**Background**

Our inspection service looks after medium-voltage switchgear rooms, which people now enter only to read meters and listen for partial discharge. We want a wheeled patrol robot that carries a zoom camera, a thermal camera and a contact sensor for partial discharge along the cabinet row. We need 60 a year. It is a mid-priced tool: cost matters, but less than a missed fault.

**Goals**

- Bring the cameras to any height from 700 to 1,500 mm, and aim them all round.
- Press the discharge sensor on a cabinet door with 5 to 20 N. The robot parks alongside, 60 mm from the doors, give or take 30 mm.
- Patrol at 0.8 m/s for 5 hours on a charge.
- Stop within 0.3 m of the stop signal at that speed.

**Constraints**

- It must turn on the spot in an aisle 900 mm wide.
- It charges under a bench with 800 mm of clear height. The dock's two brushes touch the robot's end on its centre line, 159 and 192 mm above the floor.
- Two people carry it over stairs: 50 kg at most.
- Floors have ramps of 4 degrees and edges of 5 mm.
- The stop button must end all motion without the help of software. If power fails, the cameras must stay up.
- Indoor use, IP20.
- The maker is a small sheet-metal and machining shop. It builds in short lots and has no money for moulds or dies. Plastic parts must fit a space of 380 x 285 x 380 mm.

---

**What the aisle allows**

The 900 mm turn decides the plan. If I drive at one end of a chassis about 700 mm long, the far corner sweeps a radius of more than 600 mm. So the drive wheels go in the middle. The chassis is 714 mm long and 524 mm wide over its shells, with the corners cut back by 64 mm. The farthest corner is then √(293² + 262²) = 393 mm from the centre, a circle of 786 mm.

Wheels in the middle need castors at both ends, and a rigid frame would then hang on its castors at the foot of a ramp. With contacts 275 mm ahead of the axle and 326 mm behind it, a 4 degree ramp lifts the drive wheels 10 mm off the floor. I therefore put each drive wheel and its front castor on a rocker, with one castor at the rear: a three-point stand. The rockers swing 3.5 degrees each way between rubber buffers, and the ramp needs about 2.6.

Each rocker has two coil springs of about 140 N, 50 mm ahead of the pin and 100 mm behind it. The difference, 140 N x 0.05 m = 7 N m, moves about 25 N from castor to drive wheel, so that the drive wheels carry about two fifths of the weight.

At 45 kg the ramp asks 45 x 9.81 x sin 4° = 31 N, or 1.2 N m a wheel. The 20:1 gear motors give 5.7 N m. Their spring brakes hold 4 N m each, 107 N at the floor, more than a grip of 0.5 can pass on.

**Raising the cameras without a mast**

The cameras must rise 800 mm from a robot that fits under a bench. A telescopic column on the deck would have about 390 mm of closed length between deck and neck. With 100 mm of overlap, that means three moving stages, whose play adds up at the cameras. Sunk through the chassis it still needs two, and takes the battery's room. A single swinging link would be about 780 mm long and would carry the head 590 mm along the row as it rises.

I choose two links of 510 mm that fold over each other. Two sector gears at the elbow turn the upper link against the lower one, and rods make a parallelogram of each, so the neck stays upright. One motor at the shoulder moves both links, and the head shifts only about 52 mm lengthwise. The link is about as long as the chassis allows: folded, the elbow's plate ends just inside the rear panel.

The price is torque. With the links near level, the lower stage (3.3 kg), elbow (1.2), upper stage (1.8) and head with its allowance (3.6) ask 9.81 x (3.3 x 0.25 + 1.2 x 0.51 + 1.8 x 0.765 + 3.6 x 1.02) = 64 N m. The size 25 strain wave reducer is rated at 67 and peaks at 176. That leaves 3 N m, on estimated masses and before friction, so the rating isn't shown to be enough: the arm has to be weighed and its lifting torque measured before release, and any gram added to the head has to be fought. A counterbalance would help, but adds mass and springs to the joint, so it comes in only if the measured torque exceeds the rating. The 1 N m motor brake holds 160 N m through the 160:1 reducer and keeps the cameras up without power.

The elbow gears carry about 22.5 N m on a 60 mm pitch radius, 375 N. On 8 mm of face at module 2 the root sees about 56 MPa, and some 250 if the head is blocked at the drive's peak torque; 42CrMo4 takes both, as it yields at about 400 even when annealed. The lower beam is 6061 plate, 60 mm deep and 20 mm thick, thinned to 15 at the elbow. Its bending stress is only some 6 MPa; stiffness against sway sets the thickness.

Folding links pinch. The hard stops are shut in under the beam's hub, and a sensing edge on the beam stops and raises the lift. Below 5 degrees it creeps at 2 degrees a second.

**A head that touches doors**

Pan and tilt each have a self-locking worm motor and a 30:45 gear pair, giving 1.4 N m. The pods are nearly balanced, so a small deliberate drag, 0.1 N m in pan and 0.06 in tilt, is most of what the motors meet. Encoders on the output shafts read past the gear play. A clutch in the pan gear slips at 3.5 N m, to spare the worm from a push on the nose. The worm motor then sees 3.5 x 30/45 = 2.3 N m, above its rated 1, so its maker has to state what it bears at rest; if that is less, the clutch needs a softer spring.

The probe runs 80 mm on a miniature rail, driven by a stepper and screw. Driving the tube rigidly would let a stalled motor rock the raised robot, so the nut pushes through two springs: about 6 N at first and 13 N after 21 mm. The drive gives 15 N, 25 at peak.

**Making sixty a year**

Without moulds, the frame, links and skins are mostly laser-cut aluminium. Sheet is folded, and plates are milled where bearings, the reducer or motors need true seats. Shafts and hubs are turned. The shaped covers are nylon, printed from powder, filled and painted. The two longest, 398 and 424 mm, lie slanted at 35 degrees to fit the space for plastic parts.

I buy the motors, reducer, brakes, wheels, castors, battery, sensors, cameras and slip rings. The pivots at elbow and neck use 6002 bearings, and the rods run in composite bushes.

One 6 mm harness climbs the arm with clipped loops at shoulder, elbow and neck. Pan and tilt pass their leads through slip rings, so neither axis winds up a cable.

Assembly goes upward: floor plate with its guards, electronics, rockers and battery; then deck and pedestal; then the links. The head is built aside and closed only when its leads are plugged in. The side shells go on last, with four screws each, and open the chassis for service. The battery comes out from below with its tray.

**Held against the brief**

- Camera height: met, 624 to 1,702 mm at the tilt axis.
- Aim all round: met; both axes turn without end.
- Door contact: met for reach and, by calculation, for force; the turn beside the nearest door isn't shown. With the head turned sideways the sensor reaches from 20 to 100 mm beyond the shell, and the turning nose clears a door 30 mm away by about 4. At 1.7 m a lean of 0.13 degrees uses that up, so lean and sway have to be worked out, and the nose shortened if they take more. The 6 to 13 N comes from spring rates and is to be tested.
- Turning: met, 786 mm, with the lift folded and the nose turned to the rear. Pointing forward, it would sweep too far.
- Bench: met, 702 mm folded. The charging bars sit at 159 and 192 mm.
- Mass: not shown yet. The estimate is 45.4 kg of the 50 allowed, 0.4 of it for guarding the floor; the first robot has to be weighed.
- Endurance: met with a new battery, 25.6 V x 20 Ah / 90 W = 5.7 h. Once it has lost 12% of its capacity, it falls short of 5 h and must be replaced.
- Speed: met, 1 m/s.
- Stopping: met on the level, by calculation. Braking takes load off the drive wheels, and a grip of 0.5 then passes on about 80 N. On 45 kg that gives 0.18 m from 0.8 m/s, and 50 ms of delay adds 0.04 m. Down a 4 degree ramp it would take about 0.33 m, so the control slows to 0.7 m/s before each ramp on its map. The ramp's 31 N leaves 49 N to brake with: 45 x 0.7² / (2 x 49) = 0.23 m, and with the delay 0.26 m.
- Ramp: met; it takes 31 N of a grip of about 90, and 2.6 of the rockers' 3.5 degrees.
- 5 mm edge: to be tested before release. The front castors need about 95 N, and a grip of 0.5 gives about 90, so the robot needs a run-up. Its control backs off and takes the edge at 0.4 m/s or more: that brings 45 x 0.4² / 2 = 3.6 J, and the climb takes at most 95 N x 0.019 m = 1.8 J.
- Stop button: met. A safety relay opens the brake supply, the drivers' torque inputs, the drive contactor and the head motors' supply.
- Power failure: met, by the lift's brake, 160 N m against 64.
- IP20: still missed at one hole. The floor plate alone would let a 12.5 mm ball pass beside the drive wheels, through 27 mm, and at the corners under the side shells, through about 70 mm. A 2 mm sheet closes each corner. A printed nylon box, left unpainted, covers each drive wheel, 7 mm above the top of its swing; two screws from below free it when a wheel is changed. The widest gap left there is 12 mm, between floor plate and side panel. But the wheel motors' leads pass the floor plate through a grommet of 24 mm bore, where the ball can push their four cables aside. A split foam plug round the cables has to fill it before release; the model doesn't have this plug.
- No moulds, and the space for plastic parts: met; on their slant the two longest take at most 355 x 280 mm.
- Cost, and 60 a year: not costed. The bought units and the shop's hours per robot have to be added up, and the buyer asked for a price limit.

The weak spot is stability with the lift up. The rear castor then carries about 52 N, half a metre behind the rocker pins. That is 26 N m, which a forward push of 16 N on the head uses up; the body then leans on its springs. Sideways I estimate 25 N. The probe yields before either, as long as its drive stops within the springs' 21 mm, but a person leaning on the head won't. So the robot travels folded: its control drives the wheels only while the lift's encoder reads folded. Side supports wouldn't save it: with a door 30 mm away they can stand only 292 mm from the centre line, and 45 x 9.81 x 0.292 / 1.7 = 76 N on the head, less than a leaning person gives, still tips it. Before release the room's door therefore needs an interlock, so that the lift rises only in a locked, empty room and the door is freed only once it is folded, or by trained staff with a key if it fails raised. That need is still missed. The lock, a way out from inside, and a safe radio link by which the locked door permits the lift and the folded lift frees the door have to be worked out for the buyer's rooms. The model doesn't have this interlock.

design.py (build123d, millimetres) builds the pieces and their assembly, and ends with product, the parts list, where each made piece names the folder of its shop programs. Its other words: bodies: what moves as one, the first standing still; joins: how the copies of a body hold; joints: a tree, each at 0 in the pose drawn; stops: copies that meet at the end of a range; loops: pins that close a linkage; couples: gears, screws, belts and cables; rolls: how it runs on the floor; springs: their two ends; cables: drawn only; order: each copy with the way it comes from, and how far; show: about six seconds of the product at work; along: threaded on before the wire is fixed; yearly: how many are made in a year; spec: the ratings, loads, sizes and flows of such a product; drives: what moves each axis; tools: tool points with their payload; unit: two parts of one bought reducer or screw. Part 1 of 6:

FILE: design.py
"""Switchgear room inspection robot: a wheeled chassis, a folding lift of two parallelograms and a pan head with two camera pods and a probe.

x runs to the rear and z up; the origin lies on the floor between the drive wheels. The arm's pieces are drawn in the arm's plane,
with their z along the pivots toward the drum. The head's pieces have x along the nose and z up, from the crossing of pan and tilt.
"""
import functools
import math
from bisect import bisect
from itertools import accumulate

from build123d import *


UP = (Align.CENTER, Align.CENTER, Align.MIN)
DOWN = (Align.CENTER, Align.CENTER, Align.MAX)
FLIP = Rot(180, 0, 0)
PITCH = {3: 0.5, 4: 0.7, 5: 0.8, 6: 1, 8: 1.25, 10: 1.5}
CLEAR = {3: 3.4, 4: 4.5, 5: 5.5, 6: 6.6, 8: 9}
PILOT = {2.9: 2.3, 3.5: 2.8}  # holes for screws that form their thread in plastic
LEAD_IN = 0.5
SLIP = 0.02  # off a shaft that is pushed home by hand
RUN = 0.04  # off a pin that turns in a bush
TIGHT = 0.03  # interference of a press fit
WALL = 2.5  # printed covers
SEAM = 0.3  # between covers
GROOVE = 0.7  # depth and half width of a seam line in a cover


# ---------------------------------------------------------------- Drawing aids

def polar(radius, angle):
    return radius * math.cos(math.radians(angle)), radius * math.sin(math.radians(angle))


def ring(circle, count, start=0):
    return [polar(circle / 2, start + 360 * k / count) for k in range(count)]


def grid(xs, ys):
    return [(x, y) for x in xs for y in ys]


def pair(size, about=0):
    return about - size, about + size


def up(points, z):
    """Places at height z that look along +z."""
    return [Pos(x, y, z) for x, y in points]


def down(points, z):
    return [Pos(x, y, z) * FLIP for x, y in points]


def facing(way, points):
    return [Plane(point, z_dir=way).location for point in points]


def across_x(half):
    """Corners of a half outline, and back along their images across the x axis."""
    return half + [(c[0], -c[1], *c[2:]) for c in half[::-1] if c[1]]


def across_y(half):
    return half + [(-c[0], *c[1:]) for c in half[::-1] if c[0]]


def outline(corners):
    """A flat face through corners (x, y) or (x, y, radius)."""
    with BuildSketch() as flat:
        Polygon(*[c[:2] for c in corners], align=None)
        for x, y, radius in (c for c in corners if len(c) > 2):
            fillet(flat.vertices().sort_by_distance((x, y, 0))[0], radius)
    return flat.sketch


def hull(circles):
    """The face inside a belt that runs anticlockwise round circles (x, y, radius): 0 is a corner, a negative radius a hollow."""
    runs = []
    for (x, y, r), (u, v, s) in zip(circles, circles[1:] + circles[:1]):
        normal = Vector(polar(1, math.degrees(math.atan2(v - y, u - x) - math.acos((r - s) / math.hypot(u - x, v - y)))))
        runs.append((Vector(x, y) + normal * r, Vector(u, v) + normal * s))
    with BuildSketch() as flat:
        with BuildLine():
            for (start, end), (onward, _) in zip(runs, runs[1:] + runs[:1]):
                Line(start, end)
                if (onward - end).length > 1e-6:
                    TangentArc(end, onward, tangent=end - start)
        make_face()
    return flat.sketch


def bent(points, thickness, radius):
    """Section of a bent sheet that lies to the left of a line through points."""
    ways = [(Vector(b) - Vector(a)).normalized() for a, b in zip(points, points[1:])]
    right, left = [], []
    for point, before, after in zip(points, ways[:1] + ways, ways + ways[-1:]):
        across = (before + after).rotate(Axis.Z, 90) * (thickness / (1 + before.dot(after)))
        turn = before.cross(after).Z
        radii = [(), ()] if abs(turn) < 1e-9 else [(radius + thickness,), (radius,)][::1 if turn > 0 else -1]
        right.append((*point, *radii[0]))
        left.append((point[0] + across.X, point[1] + across.Y, *radii[1]))
    return outline(right + left[::-1])


def arc_band(radii, angles, corner, wider=0):
    """Part of a ring, under half of it, whose ends lie by wider beyond the two angles."""
    with BuildSketch() as flat:
        Circle(radii[1])
        Circle(radii[0], mode=Mode.SUBTRACT)
        for turn in (angles[0], angles[1] + 180):
            with Locations(Rot(0, 0, turn) * Pos(0, -wider)):
                Rectangle(4 * radii[1], 2 * radii[1], align=(Align.CENTER, Align.MAX), mode=Mode.SUBTRACT)
        fillet([v for v in flat.vertices() if len(flat.edges().filter_by(GeomType.LINE).filter_by(lambda e: e.distance_to(v) < 1e-6))], corner)
    return flat.sketch


def turned(corners):
    """Half section (radius, z) of a round piece, ready to revolve."""
    return Plane.XZ * outline(corners)


def drilled(diameter, depth):
    Cylinder(diameter / 2, depth, align=DOWN, mode=Mode.SUBTRACT)


def tapped(thread, depth):
    """A blind thread, drilled three pitches deeper."""
    drilled(thread, depth)
    drilled(thread - PITCH[thread], depth + 3 * PITCH[thread])


def countersunk(thread, depth):
    drilled(CLEAR[thread], depth)
    Cone(thread / 2, 1.12 * thread, 0.62 * thread, align=DOWN, mode=Mode.SUBTRACT)


def seat(diameter, depth, through=False):
    """A reamed or bored hole with its lead-in."""
    drilled(diameter, depth)
    Cone(diameter / 2, diameter / 2 + LEAD_IN, LEAD_IN, align=DOWN, mode=Mode.SUBTRACT)
    if through:
        with Locations((0, 0, -depth)):
            Cone(diameter / 2 + LEAD_IN, diameter / 2, LEAD_IN, align=UP, mode=Mode.SUBTRACT)


def block(xs, ys, zs, mode=Mode.ADD):
    with Locations((sum(xs) / 2, sum(ys) / 2, sum(zs) / 2)):
        Box(abs(xs[1] - xs[0]), abs(ys[1] - ys[0]), abs(zs[1] - zs[0]), mode=mode)


def disc(diameter, low, high, mode=Mode.ADD):
    with Locations((0, 0, low)):
        Cylinder(diameter / 2, high - low, align=UP, mode=mode)


def rounded_slab(plane, corners, height, edge, inset):
    """A slab on plane with its upper edge rounded, smaller by inset on every side but the lower one."""
    with BuildPart() as slab:
        with BuildSketch(plane):
            add(outline(corners))
            offset(amount=-inset)
        extrude(amount=height - inset)
        fillet(slab.faces().sort_by(Axis(plane.origin, plane.z_dir))[-1].edges(), edge - inset)
    return slab.part


def hollowed(shape, wall=WALL):
    """A cover from a function that gives its shape at an inset."""
    return shape(0) - shape(wall)


def section(x, y0, y1, z0, z1, n, mid):
    """The outline across X at x: y0 to y1 wide at height mid, z0 to z1 high. n (above, below): 2 an ellipse, 3 full, 6 nearly square."""
    y, half, edges = (y0 + y1) / 2, (y1 - y0) / 2, []
    for high, power in zip((z1 - mid, z0 - mid), n):
        turns = [k * math.pi / 400 for k in range(401)]
        rise = [abs(math.sin(t)) ** (2 / power) if 0 < k < 400 else 0 for k, t in enumerate(turns)]
        fine = [Vector(x, y + half * math.copysign(abs(math.cos(t)) ** (2 / power), math.cos(t)), mid + high * r) for t, r in zip(turns, rise)]
        run = [0, *accumulate((b - a).length for a, b in zip(fine, fine[1:]))]
        spots = [(bisect(run, s := run[-1] * k / 12) - 1, s) for k in range(1, 12)]
        points = [fine[0], *(fine[i] + (fine[i + 1] - fine[i]) * ((s - run[i]) / (run[i + 1] - run[i])) for i, s in spots), fine[-1]]
        ways = [Vector(0, 0, way * high).normalized() * (run[-1] / 12) for way in (1, -1)]
        edges.append(Edge.make_spline(points, ways, parameters=list(range(13)), scale=False))
    return Wire(edges)


def barrel(row, depth):
    """Rows that close the start of a body round an upright axis."""
    x, y0, y1, z0, z1, n, mid = row
    fractions = (0.12, 0.2, 0.3, 0.4, 0.5, 0.6, 0.7, 0.8, 0.87, 0.93, 0.97, 0.99, 1)
    return [(x + depth * (1 - math.sqrt(1 - f * f)), y0 * f, y1 * f, *(mid + (z - mid) * (1 - 1.3 * (1 - f) ** 4) for z in (z0, z1)), n, mid) for f in fractions]


def even(rows):
    """Rows at even steps, on curves that pass through the given ones and never overshoot them."""
    flat = [(*r[:5], *r[5], r[6]) for r in rows]
    steps = [math.hypot(b[0] - a[0], max(abs(v - u) for u, v in zip(a[1:5], b[1:5]))) for a, b in zip(flat, flat[1:])]
    rates = [[(v - u) / h for u, v in zip(a, b)] for a, b, h in zip(flat, flat[1:], steps)]
    slopes = [rates[0], *([2 * p * q / (p + q) if p * q > 0 else 0 for p, q in zip(a, b)] for a, b in zip(rates, rates[1:])), rates[-1]]
    out, count = [], min(max(round(sum(steps) / 15), 20), 40)
    for i in range(count):
        s, k = i * sum(steps) / (count - 1), 0
        while k < len(steps) - 1 and s > steps[k]:
            s, k = s - steps[k], k + 1
        t, h = s / steps[k], steps[k]
        r = [(1 + 2 * t) * (1 - t) ** 2 * a + t * (1 - t) ** 2 * h * p + t * t * (3 - 2 * t) * b + t * t * (t - 1) * h * q
             for a, b, p, q in zip(flat[k], flat[k + 1], slopes[k], slopes[k + 1])]
        out.append((*r[:5], (r[5], r[6]), r[7]))
    return out


def body(rows, tail, wall=0.0):
    """A smooth solid along X through rows (x, y0, y1, z0, z1, n, mid) with a round tail; with wall, the room inside it, open at the far end."""
    def slope(k, i):
        a, b = rows[max(k - 1, 0)], rows[min(k + 1, len(rows) - 1)]
        return (b[i] - a[i]) / (b[0] - a[0])
    first, *between, last = [(r[0], *(r[i] + wall * math.hypot(1, slope(k, i)) * (1 if i % 2 else -1) for i in range(1, 5)), *r[5:]) for k, r in enumerate(rows)]
    laid = barrel((first[0] + wall, *first[1:]), tail - wall) + between + [(last[0] + bool(wall), *last[1:])]
    return Solid.make_loft([section(*r) for r in even(laid)])


# ---------------------------------------------------------------- Standard parts
# Bought units are drawn by their outer and mating faces, and a bearing by its two rings

CAP_HEAD = {3: (5.5, 2.5), 4: (7, 3), 5: (8.5, 4), 6: (10, 5), 8: (13, 6)}  # across, key
BUTTON_HEAD = {3: (5.7, 2), 4: (7.6, 2.5), 5: (9.5, 3), 6: (10.5, 4), 8: (14, 5)}
PAN_HEAD = {2.9: (5.5, 2.4), 3.5: (6.6, 2.9)}  # across, high
BUSH_FLANGE, BUSH_L = 1, 9
CLIP_T, GROOVE_W = 1, 1.1
CIRCLIP = {10: (9.6, 3.3, 1.8), 12: (11.5, 3.3, 1.8)}  # DIN 471: groove, lug, width
BEARING_BORE, BEARING_OD, BEARING_W, BEARING_RACE = 15, 32, 9, 20.4  # 6002
THIN_OD, THIN_W, THIN_RACE, THIN_FLANGE_D, THIN_FLANGE = 24, 5, 17.9, 26, 1  # F6802
SHIM_D, SHIM = 21, 1


@functools.cache
def make_screw(standard, thread, length):
    r, tip = thread / 2, 0.12 * thread
    shank = [(0, -length), (r - tip, -length), (r, tip - length)]
    with BuildPart() as screw:
        if standard == "ISO4762":
            (across, key), top = CAP_HEAD[thread], thread
            revolve(turned(shank + [(r, 0), (across / 2, 0), (across / 2, top - tip), (across / 2 - tip, top), (0, top)]), Axis.Z)
        elif standard == "ISO7380":
            (across, key), top = BUTTON_HEAD[thread], 0.55 * thread
            revolve(turned(shank + [(r, 0), (across / 2, 0), (across / 2, 0.2 * top), (0.3 * across, top, r), (0, top)]), Axis.Z)
        elif standard == "ISO10642":
            key, top = BUTTON_HEAD[thread][1], 0
            revolve(turned(shank + [(r, -0.62 * thread), (1.12 * thread, 0), (0, 0)]), Axis.Z)
        elif standard == "ISO4026":
            key, top = r, 0
            revolve(turned(shank + [(r, 0), (0, 0)]), Axis.Z)
        else:
            (across, top), key = PAN_HEAD[thread], 0.7 * thread
            revolve(turned([(0, -length), (0.2 * r, -length), (r, 0.8 * thread - length), (r, 0), (across / 2, 0), (across / 2, top, top / 2), (0, top)]), Axis.Z)
        with BuildSketch(Plane.XY.offset(top)):
            RegularPolygon(key / 2, 6, major_radius=False)
        extrude(amount=-0.4 * thread, mode=Mode.SUBTRACT)
    return screw.part


def make_nut(thread, flats, height):
    with BuildPart() as nut:
        with BuildSketch():
            RegularPolygon(flats / 2, 6, major_radius=False)
            Circle(thread / 2, mode=Mode.SUBTRACT)
        extrude(amount=height)
    return nut.part


def make_lock_nut(thread, flats, height, collar):
    """With a nylon insert."""
    with BuildPart() as nut:
        add(make_nut(thread, flats, height))
        revolve(turned([(thread / 2, height), (0.47 * flats, height), (0.4 * flats, height + collar), (thread / 2, height + collar)]), Axis.Z)
    return nut.part


def make_ring(bore, outside, thickness):
    """A washer, a shim or a bearing's ring."""
    with BuildPart() as washer:
        disc(outside, 0, thickness)
        Hole(bore / 2)
    return washer.part


def make_dowel(diameter, length, edge=LEAD_IN):
    with BuildPart() as dowel:
        disc(diameter, 0, length)
        chamfer(dowel.edges().filter_by(GeomType.CIRCLE), edge)
    return dowel.part


def make_key(width, length):
    """Parallel key DIN 6885 A, along x on z = 0."""
    with BuildPart() as key:
        with BuildSketch():
            SlotOverall(length, width)
        extrude(amount=width)
    return key.part


def make_standoff(thread, flats, length, stud):
    with BuildPart() as standoff:
        with BuildSketch():
            RegularPolygon(flats / 2, 6, major_radius=False)
        extrude(amount=length)
        disc(thread, -stud, 0)
        disc(thread, length - min(1.6 * thread, length - 1), length, Mode.SUBTRACT)
    return standoff.part


def make_bush(bore):
    """Flanged composite bush, its flange on z = 0."""
    with BuildPart() as bush:
        disc(bore + 8, 0, BUSH_FLANGE)
        disc(bore + 2, BUSH_FLANGE - BUSH_L, 0)
        Hole(bore / 2)
    return bush.part


def make_circlip(shaft):
    groove, lug, width = CIRCLIP[shaft]
    with BuildPart() as clip:
        with BuildSketch():
            with Locations((0, 0.2 * width)):
                Circle(groove / 2 + 0.8 * width)
            Rectangle(3 * lug, groove / 2 + lug, align=(Align.CENTER, Align.MAX))
            Circle(groove / 2 + lug, mode=Mode.INTERSECT)
            Circle(groove / 2, mode=Mode.SUBTRACT)
            Rectangle(lug, shaft, align=(Align.CENTER, Align.MAX), mode=Mode.SUBTRACT)
            with PolarLocations(groove / 2 + lug / 2, 2, -118, 56, endpoint=True):
                Circle(0.75, mode=Mode.SUBTRACT)  # for the pliers
        extrude(amount=CLIP_T)
    return clip.part


def make_flanged_ring():
    with BuildPart() as outer:
        disc(THIN_FLANGE_D, 0, THIN_FLANGE)
        disc(THIN_OD, THIN_FLANGE - THIN_W, 0)
        Hole(THIN_RACE / 2 + 0.3)
    return outer.part


P_CLIP_CABLE, P_CLIP_BAND, P_CLIP_REACH = 6, 1.2, 11


def make_p_clip():
    """Its screw stands at the origin, and the cable runs along x beside it."""
    loop = P_CLIP_CABLE / 2 + P_CLIP_BAND
    with BuildPart() as clip:
        with BuildSketch(Plane.YZ):
            with Locations((P_CLIP_REACH, loop)):
                Circle(loop)
            with Locations((-5, 0)):
                Rectangle(P_CLIP_REACH + 5, 2 * P_CLIP_BAND, align=Align.MIN)
            with Locations((P_CLIP_REACH, loop)):
                Circle(P_CLIP_CABLE / 2, mode=Mode.SUBTRACT)
        extrude(amount=5, both=True)
        Hole(2.2)
    return clip.part


LUG_T, LUG_L, LUG_BARREL = 0.75, 15, 3.3


def make_ring_terminal():
    """For M3; its lead leaves along +x."""
    with BuildPart() as lug:
        disc(5.7, 0, LUG_T)
        block((0, 6), pair(1.4), (0, LUG_T))
        with Locations(facing((1, 0, 0), [(0, 0, LUG_BARREL / 2)])):
            disc(LUG_BARREL + 1, 5, LUG_L)
        disc(3.2, 0, LUG_T, Mode.SUBTRACT)
    return lug.part


def make_grommet(hole, bore, sheet):
    with BuildPart() as grommet:
        disc(hole, 0, sheet)
        for low in (-2, sheet):
            disc(hole + 3, low, low + 2)
        Hole(bore / 2)
    return grommet.part


def make_panel_part(head, rise, thread, depth, edge=0.8):
    """A sensor, button or lamp base: its head lies on the panel at z = 0, its threaded body behind."""
    with BuildPart() as part:
        disc(head, 0, rise)
        chamfer(part.edges().sort_by(Axis.Z)[-1], edge)
        disc(thread, -depth, 0)
    return part.part


# ---------------------------------------------------------------- Chassis: frame

HALF_LENGTH, HALF_WIDTH = 357, 262
SHEET = 2
DECK_Z = 231  # underside
BASE_Z, BASE_T = 128, 8
BASE_TOP = BASE_Z + BASE_T
FRAME_X, FRAME_Y = HALF_LENGTH - SHEET, 143
WING_X, WING_Y = 205, 245  # the base plate's reach under the side shells
BRIDGE_T, BRIDGE_X = 10, (-205, 100)
POST, POST_L = 20, DECK_Z - BRIDGE_T - BASE_TOP
POSTS = grid((-190, 85), pair(FRAME_Y - POST / 2))
HARNESS_HOLE, HARNESS_D = (-80, -102), 30

BATTERY, BATTERY_X, BATTERY_Z = (125, 230, 115), 118, 58
BATTERY_SCREWS = grid(pair(40, BATTERY_X), pair(85))
TRAY_SCREWS = grid(pair(52, BATTERY_X), pair(132))

WHEEL_D, WHEEL_W, WHEEL_Y = 150, 40, 210
ROCKER_Y, ROCKER_T, ROCKER_TOP = 172, 20, 113
ROCKER_PIVOT, ROCKER_PIN = (-175, 85), 12  # x, z: far enough ahead of the raised lift's centre of mass to keep the rear castor down at rest
SUPPORT_L, SUPPORT_W, SUPPORT_TOP = 36, 40, 12
SUPPORT_SCREWS = grid(pair(11), pair(7))
BUFFER_D, BUFFER_H = 15, 10
BUFFER_ARMS = pair(75)  # from the pivot: the rockers follow the foot and the crest of a 5 degree ramp
BUFFERS = grid([ROCKER_PIVOT[0] + arm for arm in BUFFER_ARMS], pair(ROCKER_Y))
COIL_ARMS, COIL_D, COIL_WIRE, COIL_TURNS, COIL_FREE, COIL_FITTED = (-50, 100), 16, 2.5, 8, 44, 37
COILS = grid([ROCKER_PIVOT[0] + arm for arm in COIL_ARMS], pair(ROCKER_Y))
FRONT_CASTOR_X, FRONT_CASTOR_H = -305, 100
REAR_CASTOR_X = 288
REAR_CASTOR_BOLTS = grid(pair(40), pair(30))
# Guards that keep a 12.5 mm ball out from below. The corner's inner edge stays clear of the buffers' studs
CORNER_GUARD = [(350, 127, 3), (350, 143, 3), (291, 250, 3), (208, 250, 3), (208, 212, 3), (259, 172), (292, 127, 3)]
CORNER_GUARD_SCREWS = [(305, 135), (216, 222)]
WHEEL_GUARD_X, WHEEL_GUARD_Y, WHEEL_GUARD_H, WHEEL_GUARD_T = 84, (178, WING_Y + 3), 34, 2
WHEEL_GUARD_SCREWS = grid(pair(78), [237])

SHELL_BRACKET_X, SHELL_BRACKET_T, SHELL_BRACKET_SCREW = 183, 12, 14
SIDE_SCREW_Z = (100, 188)
END_BRACKET_Y, END_BRACKET_W, END_BRACKET_T = 100, 44, 4
END_FOOT_X, END_SCREW_Y, END_SCREW_Z, DECK_SCREW_X = 337, 14, 206, 295
END_SCREWS = [y + offset for y in pair(END_BRACKET_Y) for offset in pair(END_SCREW_Y)]
SILL_SCREW_Y, SILL_Z = 62, BASE_Z + BASE_T / 2

FOOT_X, FOOT_Y, FOOT_T = (-190, 85), (-132, -50), 12
FOOT_BOLTS = [(-170, -112), (-125, -112), (-25, -112), (65, -112), (-10, -68), (65, -68)]
FOOT_DOWELS, DOWEL_D = [(25, -90), (-148, -95)], 6
HATCH_AT, HATCH = (-157, 81), (92, 82)
HATCH_SCREWS = grid((HATCH_AT[0] - 40, HATCH_AT[0], HATCH_AT[0] + 40), pair(35, HATCH_AT[1]))
HATCH_OPENING = (66, 54)

MODULE_EAR = 10
MODULES = {  # length, width, height; x, y, turn
    "Computer": ((140, 100, 50), [(-120, -62, 0)]),
    "Wheel driver": ((80, 50, 28), [(5, -75, 90), (5, 75, 90)]),
    "Lift driver": ((90, 60, 32), [(-250, -70, -90)]),
    "Router": ((90, 65, 25), [(-250, 70, -90)]),
    "Converter": ((85, 55, 25), [(140, 185, 180)]),
    "Contactor": ((50, 45, 50), [(140, -185, 0)]),
    "Fuse holder": ((60, 24, 25), [(207, 85, -90)]),
    "Safety relay": ((90, 60, 25), [(218, -87, -90)]),
    "Charge module": ((50, 30, 16), [(268, 80, -90)]),
    "Gas sensor": ((24, 22, 14), [(-325, 24, -90)]),
    "Climate sensor": ((24, 22, 14), [(-325, -24, -90)]),
}
MODULE_SCREWS = [tuple(Vector(x, y) + Vector(polar(reach, turn)))[:2]
                 for size, places in MODULES.values() for x, y, turn in places for reach in pair((size[0] + MODULE_EAR) / 2)]
BOARD_T, BOARD_LIFT = 1.6, 6
CHASSIS_BOARD, CHASSIS_BOARD_AT = (130, 90), (-120, 70)
CHASSIS_BOARD_HOLES = grid(pair(CHASSIS_BOARD[0] / 2 - 5), pair(CHASSIS_BOARD[1] / 2 - 5))
CHASSIS_PLUGS = {  # on the board
    "arm": (-45, -37), "cameras": (-45, -28), "computer": (-30, -37), "drives": (-17, -37), "stop": (-2, -37), "coil": (11, -37), "left dock": (23, -37), "right dock": (36, -37), "supply": (57, -18),
    "left sonar": (-57, -21), "left front sonar": (-57, -7), "right front sonar": (-57, 7), "right sonar": (-57, 21),
    "climate": (-46, 37), "gas": (-33, 37), "left drop": (-20, 37), "right drop": (-7, 37), "gauge": (24, 37), "beacon": (36, 37)}
DROP_AT, DROP_Z, DROP_DIP, DROP_SPLAY = (-328, 67), 90, 16, 24  # each drop sensor looks out under the front panel, and sees the floor 340 ahead of its castor, on the drive wheel's track
DROP_D, DROP_L, DROP_NOSE, DROP_NUT_FLATS, DROP_NUT_T = 18, 42, 12, 24, 4  # laser sensor M18 x 1, between two nuts
DROP_FRAMES = [Pos(DROP_AT[0], side * DROP_AT[1]) * Rot(0, 0, 180 - side * DROP_SPLAY) for side in pair(1)]
DROP_SCREWS, DROP_BRACKET_W, DROP_LEAD_X = grid([-14], pair(12)), 36, -42
DROP_SENSOR = Pos(0, 0, DROP_Z) * Rot(0, 90 + DROP_DIP, 0)
OPTICAL_HOLE = 12.3  # for M12 sensors
MOTOR_LEAD_HOLE, DOCK_LEAD_HOLES, DOCK_LEAD_D = (-35, 0), grid([305], pair(END_BRACKET_Y)), 14
DROP_LEAD_HOLES = [tuple((frame * Pos(DROP_LEAD_X, 0)).position)[:2] for frame in DROP_FRAMES]


def make_base_plate():
    quarter = [(FRAME_X, FRAME_Y, 3), (WING_X + 85, FRAME_Y, 8), (WING_X, WING_Y, 3), (72, WING_Y, 3), (72, WHEEL_Y - 26, 8)]
    with BuildPart() as plate:
        with BuildSketch():
            add(outline(across_x(across_y(quarter))))
            with Locations((BATTERY_X, 0)):
                RectangleRounded(BATTERY[0] + 4, BATTERY[1] + 14, 4, mode=Mode.SUBTRACT)
            with Locations(MOTOR_LEAD_HOLE):
                Circle(HARNESS_D / 2, mode=Mode.SUBTRACT)
            with Locations(DOCK_LEAD_HOLES + DROP_LEAD_HOLES):
                Circle(DOCK_LEAD_D / 2, mode=Mode.SUBTRACT)
        extrude(amount=BASE_T)
        with Locations(down(POSTS, 0)):
            countersunk(6, BASE_T)
        with Locations(up(TRAY_SCREWS, BASE_T)):
            drilled(5, BASE_T)
        with Locations(up(across_x(WHEEL_GUARD_SCREWS), BASE_T)):
            drilled(4.2, BASE_T)
        with Locations(up(MODULE_SCREWS + BUFFERS + across_x(across_y(CORNER_GUARD_SCREWS)), BASE_T)):
            drilled(4, BASE_T)
        with Locations(up(COILS, BASE_T)):
            drilled(6, BASE_T)
        with Locations(DROP_FRAMES), Locations(up(DROP_SCREWS, BASE_T)):
            drilled(4, BASE_T)
        with Locations(up(grid(pair(END_FOOT_X), END_SCREWS), BASE_T)):
            drilled(CLEAR[4], BASE_T)
        with Locations(CHASSIS_BOARD_AT), Locations(up(CHASSIS_BOARD_HOLES, BASE_T)):
            drilled(3, BASE_T)
        with Locations(grid([ROCKER_PIVOT[0]], pair(ROCKER_Y))), Locations(up(SUPPORT_SCREWS, BASE_T)):
            drilled(CLEAR[5], BASE_T)
        with Locations((REAR_CASTOR_X, 0)), Locations(up(REAR_CASTOR_BOLTS, BASE_T)):
            drilled(CLEAR[8], BASE_T)
        for side in pair(1):
            with Locations(facing((side, 0, 0), [(side * FRAME_X, y, BASE_T / 2) for y in pair(SILL_SCREW_Y)]),
                           facing((0, side, 0), [(x, side * WING_Y, BASE_T / 2) for at in pair(SHELL_BRACKET_X) for x in pair(SHELL_BRACKET_SCREW, at)])):
                tapped(4, 10)
    return plate.part


def make_post():
    with BuildPart() as post:
        Box(POST, POST, POST_L, align=UP)
        with Locations(Pos(0, 0, POST_L), FLIP):
            tapped(6, 14)
    return post.part


def make_bridge_plate():
    """Carries the lift's foot on the four posts"""
    with BuildPart() as plate:
        with BuildSketch():
            add(outline(across_x([(BRIDGE_X[1], FRAME_Y, 3), (BRIDGE_X[0], FRAME_Y, 3)])))
            add(outline([(-90, -20, 15), (65, -20, 15), (65, 110, 15), (-90, 110, 15)]), mode=Mode.SUBTRACT)
            with Locations(HATCH_AT):
                RectangleRounded(*HATCH_OPENING, 6, mode=Mode.SUBTRACT)
            with Locations(HARNESS_HOLE):
                Circle(HARNESS_D / 2, mode=Mode.SUBTRACT)
        extrude(amount=BRIDGE_T)
        with Locations(up(POSTS, BRIDGE_T)):
            countersunk(6, BRIDGE_T)
        with Locations(up(FOOT_BOLTS, BRIDGE_T)):
            drilled(8, BRIDGE_T)
        with Locations(up(HATCH_SCREWS, BRIDGE_T)):
            drilled(3, BRIDGE_T)
        with Locations(up(FOOT_DOWELS, BRIDGE_T)):
            seat(DOWEL_D - SLIP, BRIDGE_T)
    return plate.part


def make_shell_bracket():
    """Drawn upright in the side's plane, about the base plate's edge"""
    stem, arm = 8, SHELL_BRACKET_SCREW + 8
    low, high = SIDE_SCREW_Z[0] - SILL_Z - 10, SIDE_SCREW_Z[1] - SILL_Z + 10
    with BuildPart() as bracket:
        extrude(outline(across_y([(stem, low, 3), (stem, -stem, 3), (arm, -stem, 3), (arm, stem, 3), (stem, stem, 3), (stem, high, 3)])), SHELL_BRACKET_T)
        with Locations(up(grid(pair(SHELL_BRACKET_SCREW), [0]), SHELL_BRACKET_T)):
            countersunk(4, SHELL_BRACKET_T)
        with Locations(up([(0, z - SILL_Z) for z in SIDE_SCREW_Z], SHELL_BRACKET_T)):
            drilled(4, SHELL_BRACKET_T)
    return bracket.part


def make_end_bracket():
    """Holds an end panel and the deck"""
    line = [(END_FOOT_X - 15, BASE_TOP), (FRAME_X, BASE_TOP), (FRAME_X, END_SCREW_Z + 11), (DECK_SCREW_X + 18, DECK_Z), (DECK_SCREW_X - 12, DECK_Z)]
    with BuildPart() as bracket:
        extrude(Plane.XZ * bent(line, END_BRACKET_T, END_BRACKET_T), END_BRACKET_W / 2, both=True)
        with Locations(down(grid([END_FOOT_X], pair(END_SCREW_Y)), BASE_TOP), Pos(DECK_SCREW_X, 0, DECK_Z),
                       facing((1, 0, 0), [(FRAME_X, y, END_SCREW_Z) for y in pair(END_SCREW_Y)])):
            drilled(4, END_BRACKET_T)
    return bracket.part


def make_drop_bracket():
    """Hangs under the base plate and aims a drop sensor ahead, along x"""
    on_face = lambda z: ((z - DROP_Z) * math.tan(math.radians(DROP_DIP)), z)
    with BuildPart() as bracket:
        extrude(Plane.XZ * bent([on_face(DROP_Z - DROP_D / 2 - 6), on_face(BASE_Z), (DROP_SCREWS[0][0] - 8, BASE_Z)], SHEET, SHEET), DROP_BRACKET_W / 2, both=True)
        with Locations(up(DROP_SCREWS, BASE_Z)):
            drilled(CLEAR[4], SHEET)
        with Locations(DROP_SENSOR):
            drilled(DROP_D + 0.3, SHEET)
    return bracket.part


def make_corner_guard():
    """Closes the floor between the base plate and a shell's corner"""
    with BuildPart() as guard:
        extrude(outline(CORNER_GUARD), SHEET)
        with Locations(up(CORNER_GUARD_SCREWS, SHEET)):
            drilled(CLEAR[4], SHEET)
    return guard.part


def make_wheel_guard():
    """Covers a drive wheel above the base plate, with room for its rocker's swing"""
    x, (near, far) = WHEEL_GUARD_X, WHEEL_GUARD_Y
    plan = [(x, near, 8), (x, far, 8), (-x, far, 8), (-x, near, 8)]
    with BuildPart() as guard:
        add(hollowed(lambda inset: rounded_slab(Plane.XY.offset(BASE_TOP), plan, WHEEL_GUARD_H, 3, inset), WHEEL_GUARD_T))
        with Locations(WHEEL_GUARD_SCREWS):
            disc(9, BASE_TOP, BASE_TOP + WHEEL_GUARD_H - 1)
        with Locations(down(WHEEL_GUARD_SCREWS, BASE_TOP)):
            drilled(PILOT[3.5], 19)
    return guard.part


def make_battery_tray():
    """Hangs under the base plate"""
    inside, lip, floor = BATTERY[1] / 2 + 3, FRAME_Y + 2, BATTERY_Z
    line = across_y([(inside, floor), (inside, BASE_Z), (lip, BASE_Z)][::-1])
    with BuildPart() as tray:
        extrude(Plane.YZ.offset(BATTERY_X) * bent(line, SHEET, SHEET), BATTERY[0] / 2, both=True)
        with Locations(up(BATTERY_SCREWS, floor), up(TRAY_SCREWS, BASE_Z)):
            drilled(CLEAR[5], SHEET)
    return tray.part


def make_battery():
    with BuildPart() as battery:
        Box(*BATTERY, align=UP)
        fillet(battery.edges().filter_by(Axis.Z), 6)
        with Locations(down([(x - BATTERY_X, y) for x, y in BATTERY_SCREWS], 0)):
            drilled(5, 8)
        block((10, 50), (70, 100), (BATTERY[2], BATTERY[2] + 12))  # keyed socket for power, charge and data
        block((14, 46), (74, 96), (BATTERY[2] + 3, BATTERY[2] + 12), Mode.SUBTRACT)
    return battery.part


def make_module(length, width, height):
    """A cased electric unit with two ears, ribs on top and a keyed socket in its +y side."""
    with BuildPart() as module:
        Box(length, width, height, align=UP)
        fillet(module.edges().filter_by(Axis.Z), 2)
        Box(length + 2 * MODULE_EAR, 0.6 * width, 2, align=UP)
        with Locations(grid(pair((length + MODULE_EAR) / 2), [0])):
            Hole(CLEAR[4] / 2)
        with Locations((0, 0, height)), GridLocations(7, 0, int(length / 7) - 1, 1):
            Box(4, width, height / 8, align=DOWN, mode=Mode.SUBTRACT)
        block(pair(0.35 * length), (width / 2 - 5, width / 2), pair(4, height / 2), Mode.SUBTRACT)
    return module.part


def make_board(size, holes):
    with BuildPart() as board:
        with BuildSketch():
            RectangleRounded(*size, 3)
            with Locations(holes):
                Circle(1.6, mode=Mode.SUBTRACT)
        extrude(amount=BOARD_T)
    return board.part


def make_chassis_board():
    return make_board(CHASSIS_BOARD, CHASSIS_BOARD_HOLES)


# ---------------------------------------------------------------- Chassis: running gear

GEARBOX, GEARBOX_L, GEARBOX_PILOT = 60, 120, 40  # size 60 planetary gearbox and its motor
WHEEL_BRAKE_D, WHEEL_BRAKE_L, WHEEL_CAP_D, WHEEL_CAP_L = 56, 25, 50, 12  # the motor's spring brake and encoder
GEARBOX_SCREWS = ring(52, 4, 45)
AXLE_D, AXLE_L, AXLE_KEY, AXLE_KEY_L, AXLE_KEY_AT = 14, 35, 5, 20, 22
WHEEL_HUB_FROM = 7  # from the gearbox's face
ROCKER_GAP = ROCKER_T + 2 * BUSH_FLANGE + 0.6
CASTOR_PAD = [FRONT_CASTOR_X - ROCKER_PIVOT[0] + reach for reach in (-18, 36)]  # milled flat
COIL_NOTCH, COIL_FLOOR = COIL_D + 7, BASE_Z - COIL_FITTED - ROCKER_PIVOT[1]


def make_rocker():
    """Drawn about its pivot: the drive wheel behind, a castor in front"""
    axle, castor = (-ROCKER_PIVOT[0], WHEEL_D / 2 - ROCKER_PIVOT[1]), FRONT_CASTOR_X - ROCKER_PIVOT[0]
    top, pad = ROCKER_TOP - ROCKER_PIVOT[1], FRONT_CASTOR_H - ROCKER_PIVOT[1]
    with BuildPart() as rocker:
        with BuildSketch():
            add(hull([(CASTOR_PAD[0], top - 3, 3), (CASTOR_PAD[0], pad, 0), (CASTOR_PAD[1], pad - 15, -15), (COIL_ARMS[0], 0, 18), (0, -38, -20), (*axle, top - axle[1])]))
            with Locations(grid(COIL_ARMS, [COIL_FLOOR])):
                RectangleRounded(COIL_NOTCH, COIL_FITTED, 3, align=(Align.CENTER, Align.MIN), mode=Mode.SUBTRACT)
        extrude(amount=ROCKER_T / 2, both=True)
        with Locations(Pos(*axle, ROCKER_T / 2)):
            seat(GEARBOX_PILOT + SLIP, ROCKER_T, through=True)
            with Locations(GEARBOX_SCREWS):
                drilled(CLEAR[5], ROCKER_T)
        with Locations((0, 0, ROCKER_T / 2)):
            seat(ROCKER_PIN + 2 - SLIP, ROCKER_T, through=True)
        with Locations(facing((0, -1, 0), [(castor, pad, 0)])):
            drilled(10, top - pad)
        with Locations(facing((0, 1, 0), [(arm, COIL_FLOOR, 0) for arm in COIL_ARMS])):
            tapped(6, 10)  # a cap screw's head centres each end of a spring
    return rocker.part


def make_rocker_spring():
    """A compression spring, drawn as the tube that it fills"""
    return make_ring(COIL_D - 2 * COIL_WIRE, COIL_D, COIL_FITTED)


def make_rocker_support():
    """A fork under the base plate, drawn about the pivot"""
    top, half = BASE_Z - ROCKER_PIVOT[1], SUPPORT_L / 2
    with BuildPart() as support:
        extrude(hull([(half, top, 0), (-half, top, 0), (0, 0, half)]), SUPPORT_W / 2, both=True)
        block(pair(half), (-half, top - SUPPORT_TOP), pair(ROCKER_GAP / 2), Mode.SUBTRACT)
        with Locations((0, 0, SUPPORT_W / 2)):
            seat(ROCKER_PIN, SUPPORT_W, through=True)
        with Locations(facing((0, 1, 0), [(x, top, z) for x, z in SUPPORT_SCREWS])):
            drilled(5, SUPPORT_TOP)
    return support.part


def make_rocker_pin():
    r, groove, end = (ROCKER_PIN - RUN) / 2, CIRCLIP[ROCKER_PIN][0] / 2, -SUPPORT_W - 0.1
    with BuildPart() as pin:
        revolve(turned([(0, 3), (7.5, 3), (8, 2.5), (8, 0), (r, 0), (r, end), (groove, end), (groove, end - GROOVE_W), (r, end - GROOVE_W),
                        (r, end - 3), (r - LEAD_IN, end - 3 - LEAD_IN), (0, end - 3 - LEAD_IN)]), Axis.Z)
    return pin.part


def make_gearmotor_case():
    with BuildPart() as case:
        Box(GEARBOX, GEARBOX, GEARBOX_L, align=DOWN)
        chamfer(case.edges().filter_by(Axis.Z), 5)
        disc(WHEEL_BRAKE_D, -GEARBOX_L - WHEEL_BRAKE_L, 0)
        disc(WHEEL_CAP_D, -GEARBOX_L - WHEEL_BRAKE_L - WHEEL_CAP_L, 0)
        block((-WHEEL_BRAKE_D / 2 - 8, 0), pair(8), pair(1.5, -GEARBOX_L - 6))  # the hand release, reached from below
        disc(GEARBOX_PILOT, 0, 3)
        disc(AXLE_D + 0.2, -12, 3, Mode.SUBTRACT)
        with Locations(GEARBOX_SCREWS):
            drilled(5, 12)
    return case.part


def make_gearmotor_shaft():
    """With its key."""
    with BuildPart() as shaft:
        disc(AXLE_D, -11.9, AXLE_L)
        chamfer(shaft.edges().sort_by(Axis.Z)[-1], LEAD_IN)
        disc(AXLE_D + 5, 3.3, WHEEL_HUB_FROM)  # the wheel is drawn against this collar
        with BuildSketch(Plane.YZ):
            with Locations((0, AXLE_KEY_AT)):
                SlotOverall(AXLE_KEY_L, AXLE_KEY, rotation=90)
        extrude(amount=AXLE_D / 2 + 2)
        with Locations((0, 0, AXLE_L)):
            drilled(5, 14)
    return shaft.part


def make_wheel():
    """Drawn from the gearbox's face."""
    inner = WHEEL_Y - WHEEL_W / 2 - ROCKER_Y + ROCKER_T / 2
    outer, tread, r, face = inner + WHEEL_W, WHEEL_D / 2, AXLE_D / 2, AXLE_L + 0.5
    with BuildPart() as wheel:
        revolve(turned([(r, WHEEL_HUB_FROM), (15, WHEEL_HUB_FROM), (15, inner), (tread, inner, 6), (tread, outer, 6), (tread - 16, outer), (tread - 18, face + 4, 3),
                        (11, face + 4), (11, face), (r, face)]), Axis.Z)
        block((0, r + 2.3), pair(AXLE_KEY / 2), (0, face), Mode.SUBTRACT)
    return wheel.part


def make_buffer():
    with BuildPart() as buffer:
        disc(BUFFER_D, 0, BUFFER_H)
        fillet(buffer.edges().sort_by(Axis.Z)[-1], 1.5)
        disc(4, -10, 0)
    return buffer.part


FRONT_CASTOR = dict(wheel=75, tread=25, height=FRONT_CASTOR_H, trail=30, race=44, head=5, legs=29, axle=8)
REAR_CASTOR = dict(wheel=100, tread=32, height=BASE_Z, trail=38, race=64, head=13, legs=44, axle=10)
FORK_T, KING_PIN, STEM_L = 2.5, 12, 12


def make_castor_head(race, head, plate=None, **_):
    """With a four-hole plate, or else an M10 stem."""
    with BuildPart() as top:
        disc(race - 6 * bool(plate), -head, 0)
        disc(KING_PIN, -head - FORK_T - 2.4, 0)
        disc(KING_PIN + 5, -head - FORK_T - 2.4, -head - FORK_T - 0.4)  # riveted under the fork
        if plate:
            with BuildSketch():
                RectangleRounded(*plate, 7.5)
                with Locations(REAR_CASTOR_BOLTS):
                    Circle(CLEAR[8] / 2, mode=Mode.SUBTRACT)
            extrude(amount=-3)
        else:
            disc(10, 0, STEM_L)
    return top.part


def make_castor_fork(wheel, height, trail, race, head, legs, axle, **_):
    top, hub = -head - 0.2, wheel / 2 - height
    with BuildPart() as fork:
        extrude(Plane.XZ * hull([(0.35 * race, top, 0), (-0.35 * race, top, 0), (trail, hub, 1.3 * axle)]), legs / 2 + FORK_T, both=True)
        block(pair(height), pair(legs / 2), (-height, top - FORK_T), Mode.SUBTRACT)
        disc(race, top - FORK_T, top)
        disc(KING_PIN + 0.2, top - FORK_T, top, Mode.SUBTRACT)
        with Locations(Plane.XZ.location * Pos(trail, hub)):
            Cylinder(axle / 2, legs)
            with Locations(Pos(0, 0, legs / 2 + FORK_T), FLIP * Pos(0, 0, legs / 2 + FORK_T)):
                Cylinder(0.85 * axle, 0.4 * axle, align=UP)  # the axle's heads
    return fork.part


def make_castor_wheel(wheel, tread, legs, axle, **_):
    half = [(axle / 2 + 0.1, legs / 2 - 0.2), (1.15 * axle, legs / 2 - 0.2), (1.15 * axle, tread / 4), (0.35 * wheel, tread / 4), (0.37 * wheel, tread / 2), (wheel / 2, tread / 2, tread / 5)]
    with BuildPart() as roller:
        revolve(turned(across_x(half)), Axis.Z)
    return roller.part


# ---------------------------------------------------------------- Chassis: shells, deck and panels

SHELL_Y, CORNER = 146, 64  # where the side shells begin; how far their corners are cut back
CROWN_Z, CROWN_X, BROW_Z, HEM_Z, SKIRT_Z, SKIRT_X = 277, 185, 229, 93, 54, 256
SKEW = math.atan2(CORNER, HALF_WIDTH - SHELL_Y)
FALL = (CROWN_Z - BROW_Z) / (HALF_LENGTH - CROWN_X)
SIDE_MID_Z, SIDE_OPENING, SIDE_T = 143, (520, 126), 3
BROW_SCREW_X, BROW_SCREW_Z = (226, 256), 225
SIDE_SCREWS = (grid((-200, 0, 200), pair(SIDE_OPENING[1] / 2 + 8, SIDE_MID_Z)) + grid(pair(SIDE_OPENING[0] / 2 + 8), [SIDE_MID_Z])
               + across_y(grid(BROW_SCREW_X, [BROW_SCREW_Z])))
ANTENNA_X, ANTENNA_Y, ANTENNA_L, ANTENNA_HOLE = 210, 172, 260, 6.5
CORNER_SONAR_Y, SONAR_Z, FRONT_SONAR_Y = 204, 180, 58
PANEL_Y, PANEL_EDGE_Z, DECK_X = SHELL_Y - 1.2, 227, 317
PANEL_HOLE = 22.3  # for 22 mm panel parts
DOCK_SENSOR_Z = 116
SMALL_HOLE, CHARGE_SOCKET_Z = 16.2, 200  # for 16 mm panel parts; the hand charger plugs into the front
BLOCK, BLOCK_Z, BLOCK_T = (86, 101), 166.5, 4
BLOCK_SCREW_Z, BAR_Z, BAR, BAR_SCREW = (143, 207), (159, 192), (60, 14, 12), 18
TERMINAL_L = 10  # a post on each bar takes its lead
GAUGE, GAUGE_X = (55, 8), 338
BEACON_AT, BEACON_D, BEACON_H = (229, 112), 50, 38
STOP_AT, POWER_AT = (240, -100), (228, 5)
SCANNER_X, HUMP_TOP = -310, 284
HUMP_FOOT, HUMP_CROWN = (-HALF_LENGTH + 1, -250, 85), (-345, -275, 42)  # from, to, half width
HUMP_SCREWS, HUMP_LEAD, HUMP_LEAD_D = grid((-305, -272), pair(48)), (-280, 0), 14
SCANNER, SCANNER_SCREWS = (50, 50, 70), grid(pair(20, SCANNER_X), pair(20))


def shell_end(y):
    return HALF_LENGTH - (y - SHELL_Y) * math.tan(SKEW)


def on_slope(end, side, x, y):
    """A place on a shell's sloping facet, looking out."""
    return Plane((end * x, side * y, BROW_Z + (shell_end(y) - x) * FALL), z_dir=(end * FALL, side * FALL * math.tan(SKEW), 1)).location


def on_corner(end, side, y, z):
    return Plane((end * shell_end(y), side * y, z), z_dir=(end, side * math.tan(SKEW), 0)).location


def shell_inside(y):
    """The brow's and the crown's corner inside the band, at y."""
    side, drop = SHEET / math.cos(SKEW), SHEET * math.hypot(1, FALL / math.cos(SKEW))
    return [(shell_end(y) - side, BROW_Z + side * FALL - drop, 3), (shell_end(y) - (CROWN_Z - SHEET + drop - BROW_Z) / FALL, CROWN_Z - SHEET, 3)]


def make_shell_band(side):
    """Five facets folded from one strip."""
    with BuildPart() as wedge:
        plan = across_y([(HALF_LENGTH, side * SHELL_Y), (HALF_LENGTH - CORNER, side * HALF_WIDTH)])
        extrude(Plane.XY.offset(HEM_Z) * outline(plan), CROWN_Z - HEM_Z, dir=(0, 0, 1))
        for end in pair(1):
            split(bisect_by=Plane(on_slope(end, side, ANTENNA_X, ANTENNA_Y)), keep=Keep.BOTTOM)
        fillet([e for e in wedge.edges() if e.center().Z > BROW_Z - 1 and SHELL_Y + 1 < abs(e.center().Y) < HALF_WIDTH - 1], 2 * SHEET)
    skin = Shell([f for f in wedge.faces() if abs(f.normal_at().Y) < 0.9 and f.normal_at().Z > -0.9])
    with BuildPart() as band:
        add(Solid.thicken(skin, -SHEET))
        with Locations(on_slope(1, side, ANTENNA_X, ANTENNA_Y)):
            drilled(ANTENNA_HOLE, SHEET)
        with Locations(on_corner(-1, side, CORNER_SONAR_Y, SONAR_Z)):
            drilled(PANEL_HOLE, SHEET)
    return band.part


def make_left_shell_band():
    return make_shell_band(-1)


def make_right_shell_band():
    return make_shell_band(1)


def make_shell_frame():
    """The shell's outer side, welded into the band."""
    brow, crown = shell_inside(HALF_WIDTH)
    with BuildPart() as frame:
        with BuildSketch():
            add(outline(across_y([(SKIRT_X, SKIRT_Z, 5), (brow[0], HEM_Z), brow, crown])))
            with Locations((0, SIDE_MID_Z)):
                RectangleRounded(*SIDE_OPENING, 35, mode=Mode.SUBTRACT)
            with Locations(SIDE_SCREWS):
                Circle(CLEAR[3] / 2, mode=Mode.SUBTRACT)
        extrude(amount=SHEET)
    return frame.part


def make_shell_wall():
    """The shell's inner side above the deck, welded into the band."""
    brow, crown = shell_inside(SHELL_Y + SHEET)
    with BuildPart() as wall:
        extrude(outline(across_y([(brow[0], DECK_Z - 9, 1), brow, crown])), SHEET)
    return wall.part


def make_side_panel():
    half, low, high = SIDE_OPENING[0] / 2 + 16, SIDE_MID_Z - SIDE_OPENING[1] / 2 - 16, BROW_SCREW_Z + 6
    with BuildPart() as panel:
        with BuildSketch():
            add(outline(across_y([(half, low, 45), (half, high, 15)])))
            with Locations(grid(pair(SHELL_BRACKET_X), SIDE_SCREW_Z)):
                Circle(CLEAR[4] / 2, mode=Mode.SUBTRACT)
        extrude(amount=SIDE_T)
        with Locations(up(SIDE_SCREWS, SIDE_T)):
            drilled(3, SIDE_T)
    return panel.part


PANEL_LINE = [(HALF_LENGTH, HEM_Z), (HALF_LENGTH, PANEL_EDGE_Z), (DECK_X + 1, DECK_Z + SHEET)]
PANEL_SCREWS = grid(END_SCREWS, [END_SCREW_Z]) + grid(pair(SILL_SCREW_Y), [SILL_Z])
PANEL_FALL = (DECK_Z + SHEET - PANEL_EDGE_Z) / (HALF_LENGTH - DECK_X - 1)
GAUGE_PLACE = Plane((GAUGE_X, 0, PANEL_EDGE_Z + (HALF_LENGTH - GAUGE_X) * PANEL_FALL), (0, 1, 0), (PANEL_FALL, 0, 1)).location


def on_panel(points, inward=0):
    """Places (y, z) on the rear panel, looking out."""
    return [Plane.YZ.offset(HALF_LENGTH - inward).location * Pos(y, z) for y, z in points]


def end_panel():
    with BuildPart() as panel:
        extrude(Plane.XZ * bent(PANEL_LINE, SHEET, SHEET), PANEL_Y, both=True)
        with Locations(on_panel(PANEL_SCREWS)):
            drilled(CLEAR[4], SHEET)
    return panel.part


def make_rear_panel():
    with BuildPart() as panel:
        add(end_panel())
        with Locations(on_panel(grid(pair(END_BRACKET_Y), [DOCK_SENSOR_Z]))):
            drilled(OPTICAL_HOLE, SHEET)
        with Locations(on_panel(grid([0], BLOCK_SCREW_Z))):
            drilled(CLEAR[6], SHEET)
        with BuildSketch(Plane.YZ.offset(HALF_LENGTH)), Locations(grid([0], BAR_Z)):
            SlotCenterToCenter(2 * BAR_SCREW, 16)  # the live screws and posts stand clear of the sheet
        extrude(amount=-SHEET, mode=Mode.SUBTRACT)
        with Locations(GAUGE_PLACE):
            drilled(5, SHEET)
    return panel.part


def make_front_panel():
    """Drawn like the rear one and turned round."""
    with BuildPart() as panel:
        add(end_panel())
        with Locations(on_panel(grid(pair(FRONT_SONAR_Y), [SONAR_Z]))):
            drilled(PANEL_HOLE, SHEET)
        with Locations(on_panel([(0, CHARGE_SOCKET_Z)])):
            drilled(SMALL_HOLE, SHEET)
        with BuildSketch(Plane.YZ.offset(HALF_LENGTH)):
            with Locations((0, BASE_TOP + 22)), GridLocations(0, 8, 1, 4):
                SlotOverall(70, 4)
        extrude(amount=-SHEET, mode=Mode.SUBTRACT)
    return panel.part


def make_deck():
    with BuildPart() as deck:
        with BuildSketch():
            RectangleRounded(2 * DECK_X, 2 * SHELL_Y - 2, 1)
            with Locations((sum(FOOT_X) / 2, sum(FOOT_Y) / 2)):
                RectangleRounded(FOOT_X[1] - FOOT_X[0] + 1, FOOT_Y[1] - FOOT_Y[0] + 1, 2, mode=Mode.SUBTRACT)
            with Locations(HATCH_AT):
                RectangleRounded(*HATCH_OPENING, 6, mode=Mode.SUBTRACT)
            for points, diameter in ((grid(pair(DECK_SCREW_X), pair(END_BRACKET_Y)), CLEAR[4]), (HATCH_SCREWS + HUMP_SCREWS, CLEAR[3]),
                                     ([BEACON_AT, POWER_AT], PANEL_HOLE), ([STOP_AT], SMALL_HOLE), ([HUMP_LEAD], HUMP_LEAD_D)):
                with Locations(points):
                    Circle(diameter / 2, mode=Mode.SUBTRACT)
        extrude(amount=SHEET)
    return deck.part


def make_hatch():
    with BuildPart() as hatch:
        with BuildSketch():
            with Locations(HATCH_AT):
                RectangleRounded(*HATCH, 5)
            with Locations(HATCH_SCREWS):
                Circle(CLEAR[3] / 2, mode=Mode.SUBTRACT)
        extrude(amount=SHEET)
    return hatch.part

def make_contact_block():
    with BuildPart() as plate:
        with BuildSketch():
            with Locations((0, BLOCK_Z)):
                RectangleRounded(*BLOCK, 8)
            with Locations(grid([0], BLOCK_SCREW_Z)):
                Circle(CLEAR[6] / 2, mode=Mode.SUBTRACT)
            with Locations(grid(pair(BAR_SCREW), BAR_Z)):
                Circle(CLEAR[5] / 2, mode=Mode.SUBTRACT)
            with Locations(grid([0], BAR_Z)):
                Circle(4.5, mode=Mode.SUBTRACT)
        extrude(amount=BLOCK_T)
    return plate.part


def make_charging_bar():
    with BuildPart() as bar:
        Box(*BAR, align=UP)
        chamfer(bar.edges().filter_by(Axis.Y).group_by(Axis.Z)[-1], 3)  # leads the dock's brushes on
        with Locations(down(grid(pair(BAR_SCREW), [0]), 0)):
            tapped(5, 7)
        with Locations(FLIP):
            tapped(3, 7)
    return bar.part


def make_scanner_hump():
    def cone(inset):
        with BuildPart() as shape:
            for (start, end, half), z in ((HUMP_FOOT, PANEL_EDGE_Z), (HUMP_CROWN, HUMP_TOP - inset)):
                with BuildSketch(Plane.XY.offset(z)), Locations(((start + end) / 2, 0)):
                    RectangleRounded(end - start - 2.4 * inset, 2 * half - 2.4 * inset, 6 - inset)
            loft(ruled=True)
        return shape.part
    deck = DECK_Z + SHEET
    with BuildPart() as hump:
        add(cone(0))
        add(cone(WALL), mode=Mode.SUBTRACT)
        with Locations(HUMP_SCREWS):
            disc(8, deck, HUMP_TOP)
        add(cone(0), mode=Mode.INTERSECT)
        under = [(-HALF_LENGTH, HEM_Z), (0, HEM_Z), (0, deck), (-DECK_X - 2, deck), (-HALF_LENGTH, PANEL_EDGE_Z + SEAM)]
        extrude(Plane.XZ * outline(under), SHELL_Y, both=True, mode=Mode.SUBTRACT)
        with Locations(down(HUMP_SCREWS, deck)):
            drilled(PILOT[2.9], 10)
        with Locations(up(SCANNER_SCREWS, HUMP_TOP)):
            drilled(CLEAR[3], WALL)
        with Locations((SCANNER_X, 0, HUMP_TOP)):
            drilled(12, WALL)
    return hump.part


def make_scanner():
    with BuildPart() as scanner:
        Box(*SCANNER[:2], SCANNER[2] / 2, align=UP)
        fillet(scanner.edges().filter_by(Axis.Z), 4)
        revolve(turned([(0, 0), (23, 0), (23, SCANNER[2] - 28), (20, SCANNER[2], 3), (0, SCANNER[2])]), Axis.Z)
        with Locations(down([(x - SCANNER_X, y) for x, y in SCANNER_SCREWS], 0)):
            drilled(3, 6)
    return scanner.part


BEACON_BASE = 9


def make_beacon_dome():
    with BuildPart() as dome:
        revolve(turned([(0, BEACON_BASE), (BEACON_D / 2, BEACON_BASE), (BEACON_D / 2, BEACON_H, 23), (0, BEACON_H)]), Axis.Z)
    return dome.part


STOP_COLLAR, STOP_HEAD, STOP_RISE = 20, 25, 22


def make_stop_body():
    """With its contact block."""
    with BuildPart() as stop:
        add(make_panel_part(STOP_COLLAR, 5, 16, 10))
        block(pair(5.5), pair(5.5), (-34, -10))
    return stop.part


def make_stop_head():
    with BuildPart() as head:
        revolve(turned([(0, 5), (6.5, 5), (6.5, STOP_RISE - 14), (STOP_HEAD / 2, STOP_RISE - 14, 1.5), (STOP_HEAD / 2, STOP_RISE, 5), (0, STOP_RISE)]), Axis.Z)
    return head.part


def make_gauge():
    with BuildPart() as gauge:
        Box(*GAUGE, 1.5, align=UP)
    return gauge.part


ANTENNA_BASE = 28


def make_antenna_whip():
    with BuildPart() as whip:
        for diameter, low, high in ((16, ANTENNA_BASE, 56), (7, 56, 90), (2.5, 90, ANTENNA_L), (5, 190, 206), (4, ANTENNA_L - 8, ANTENNA_L)):
            disc(diameter, low, high)
        for low in range(60, 90, 6):  # the spring's turns
            disc(9, low, low + 3)
    return whip.part


# ---------------------------------------------------------------- Lift: geometry

LINK, LOWER_ANGLE, UPPER_ANGLE = 510, 25, 19.5
LIFT_RANGE = (-3, 76)  # the lower link above level
ELBOW, ELBOW_HALF = (215, 706), 60  # the middle plate's centre; from there to each main pivot
ROD_BACK, ROD_OFF = 29, 77  # from a main pivot to its rod's
SHOULDER = Vector(ELBOW) - (0, ELBOW_HALF) - polar(LINK, LOWER_ANGLE)
TOP_PIVOT = Vector(ELBOW) + (0, ELBOW_HALF) - polar(LINK, -UPPER_ANGLE)
PLATE_W = 12  # half the thickness of the middle and the top plate
CHEEK_T = 6
CHEEK_W = PLATE_W + SHIM  # a cheek's inner face
ROD_PIN = 10


# ---------------------------------------------------------------- Lift: pedestal and drive

LEAN, DRUM_R, PEDESTAL_W = 36, 58, (59, 79)
DOWEL_SLOT = 3
FOOT_TOP, FOOT_LINER = DECK_Z + FOOT_T, FOOT_T + BRIDGE_T
PEDESTAL_T = PEDESTAL_W[1] - PEDESTAL_W[0]
PEDESTAL_BOLTS, PEDESTAL_DOWELS = (grid(xs, [-sum(PEDESTAL_W) / 2]) for xs in ((-168, -122, -76), (-99, -145)))
FOOT_COVER_X, FOOT_COVER_TOP, FOOT_SCREW_X, FOOT_SCREW_Z = (FOOT_X[0] - 4, 100), 272, (-10, 60), FOOT_TOP - 4.5
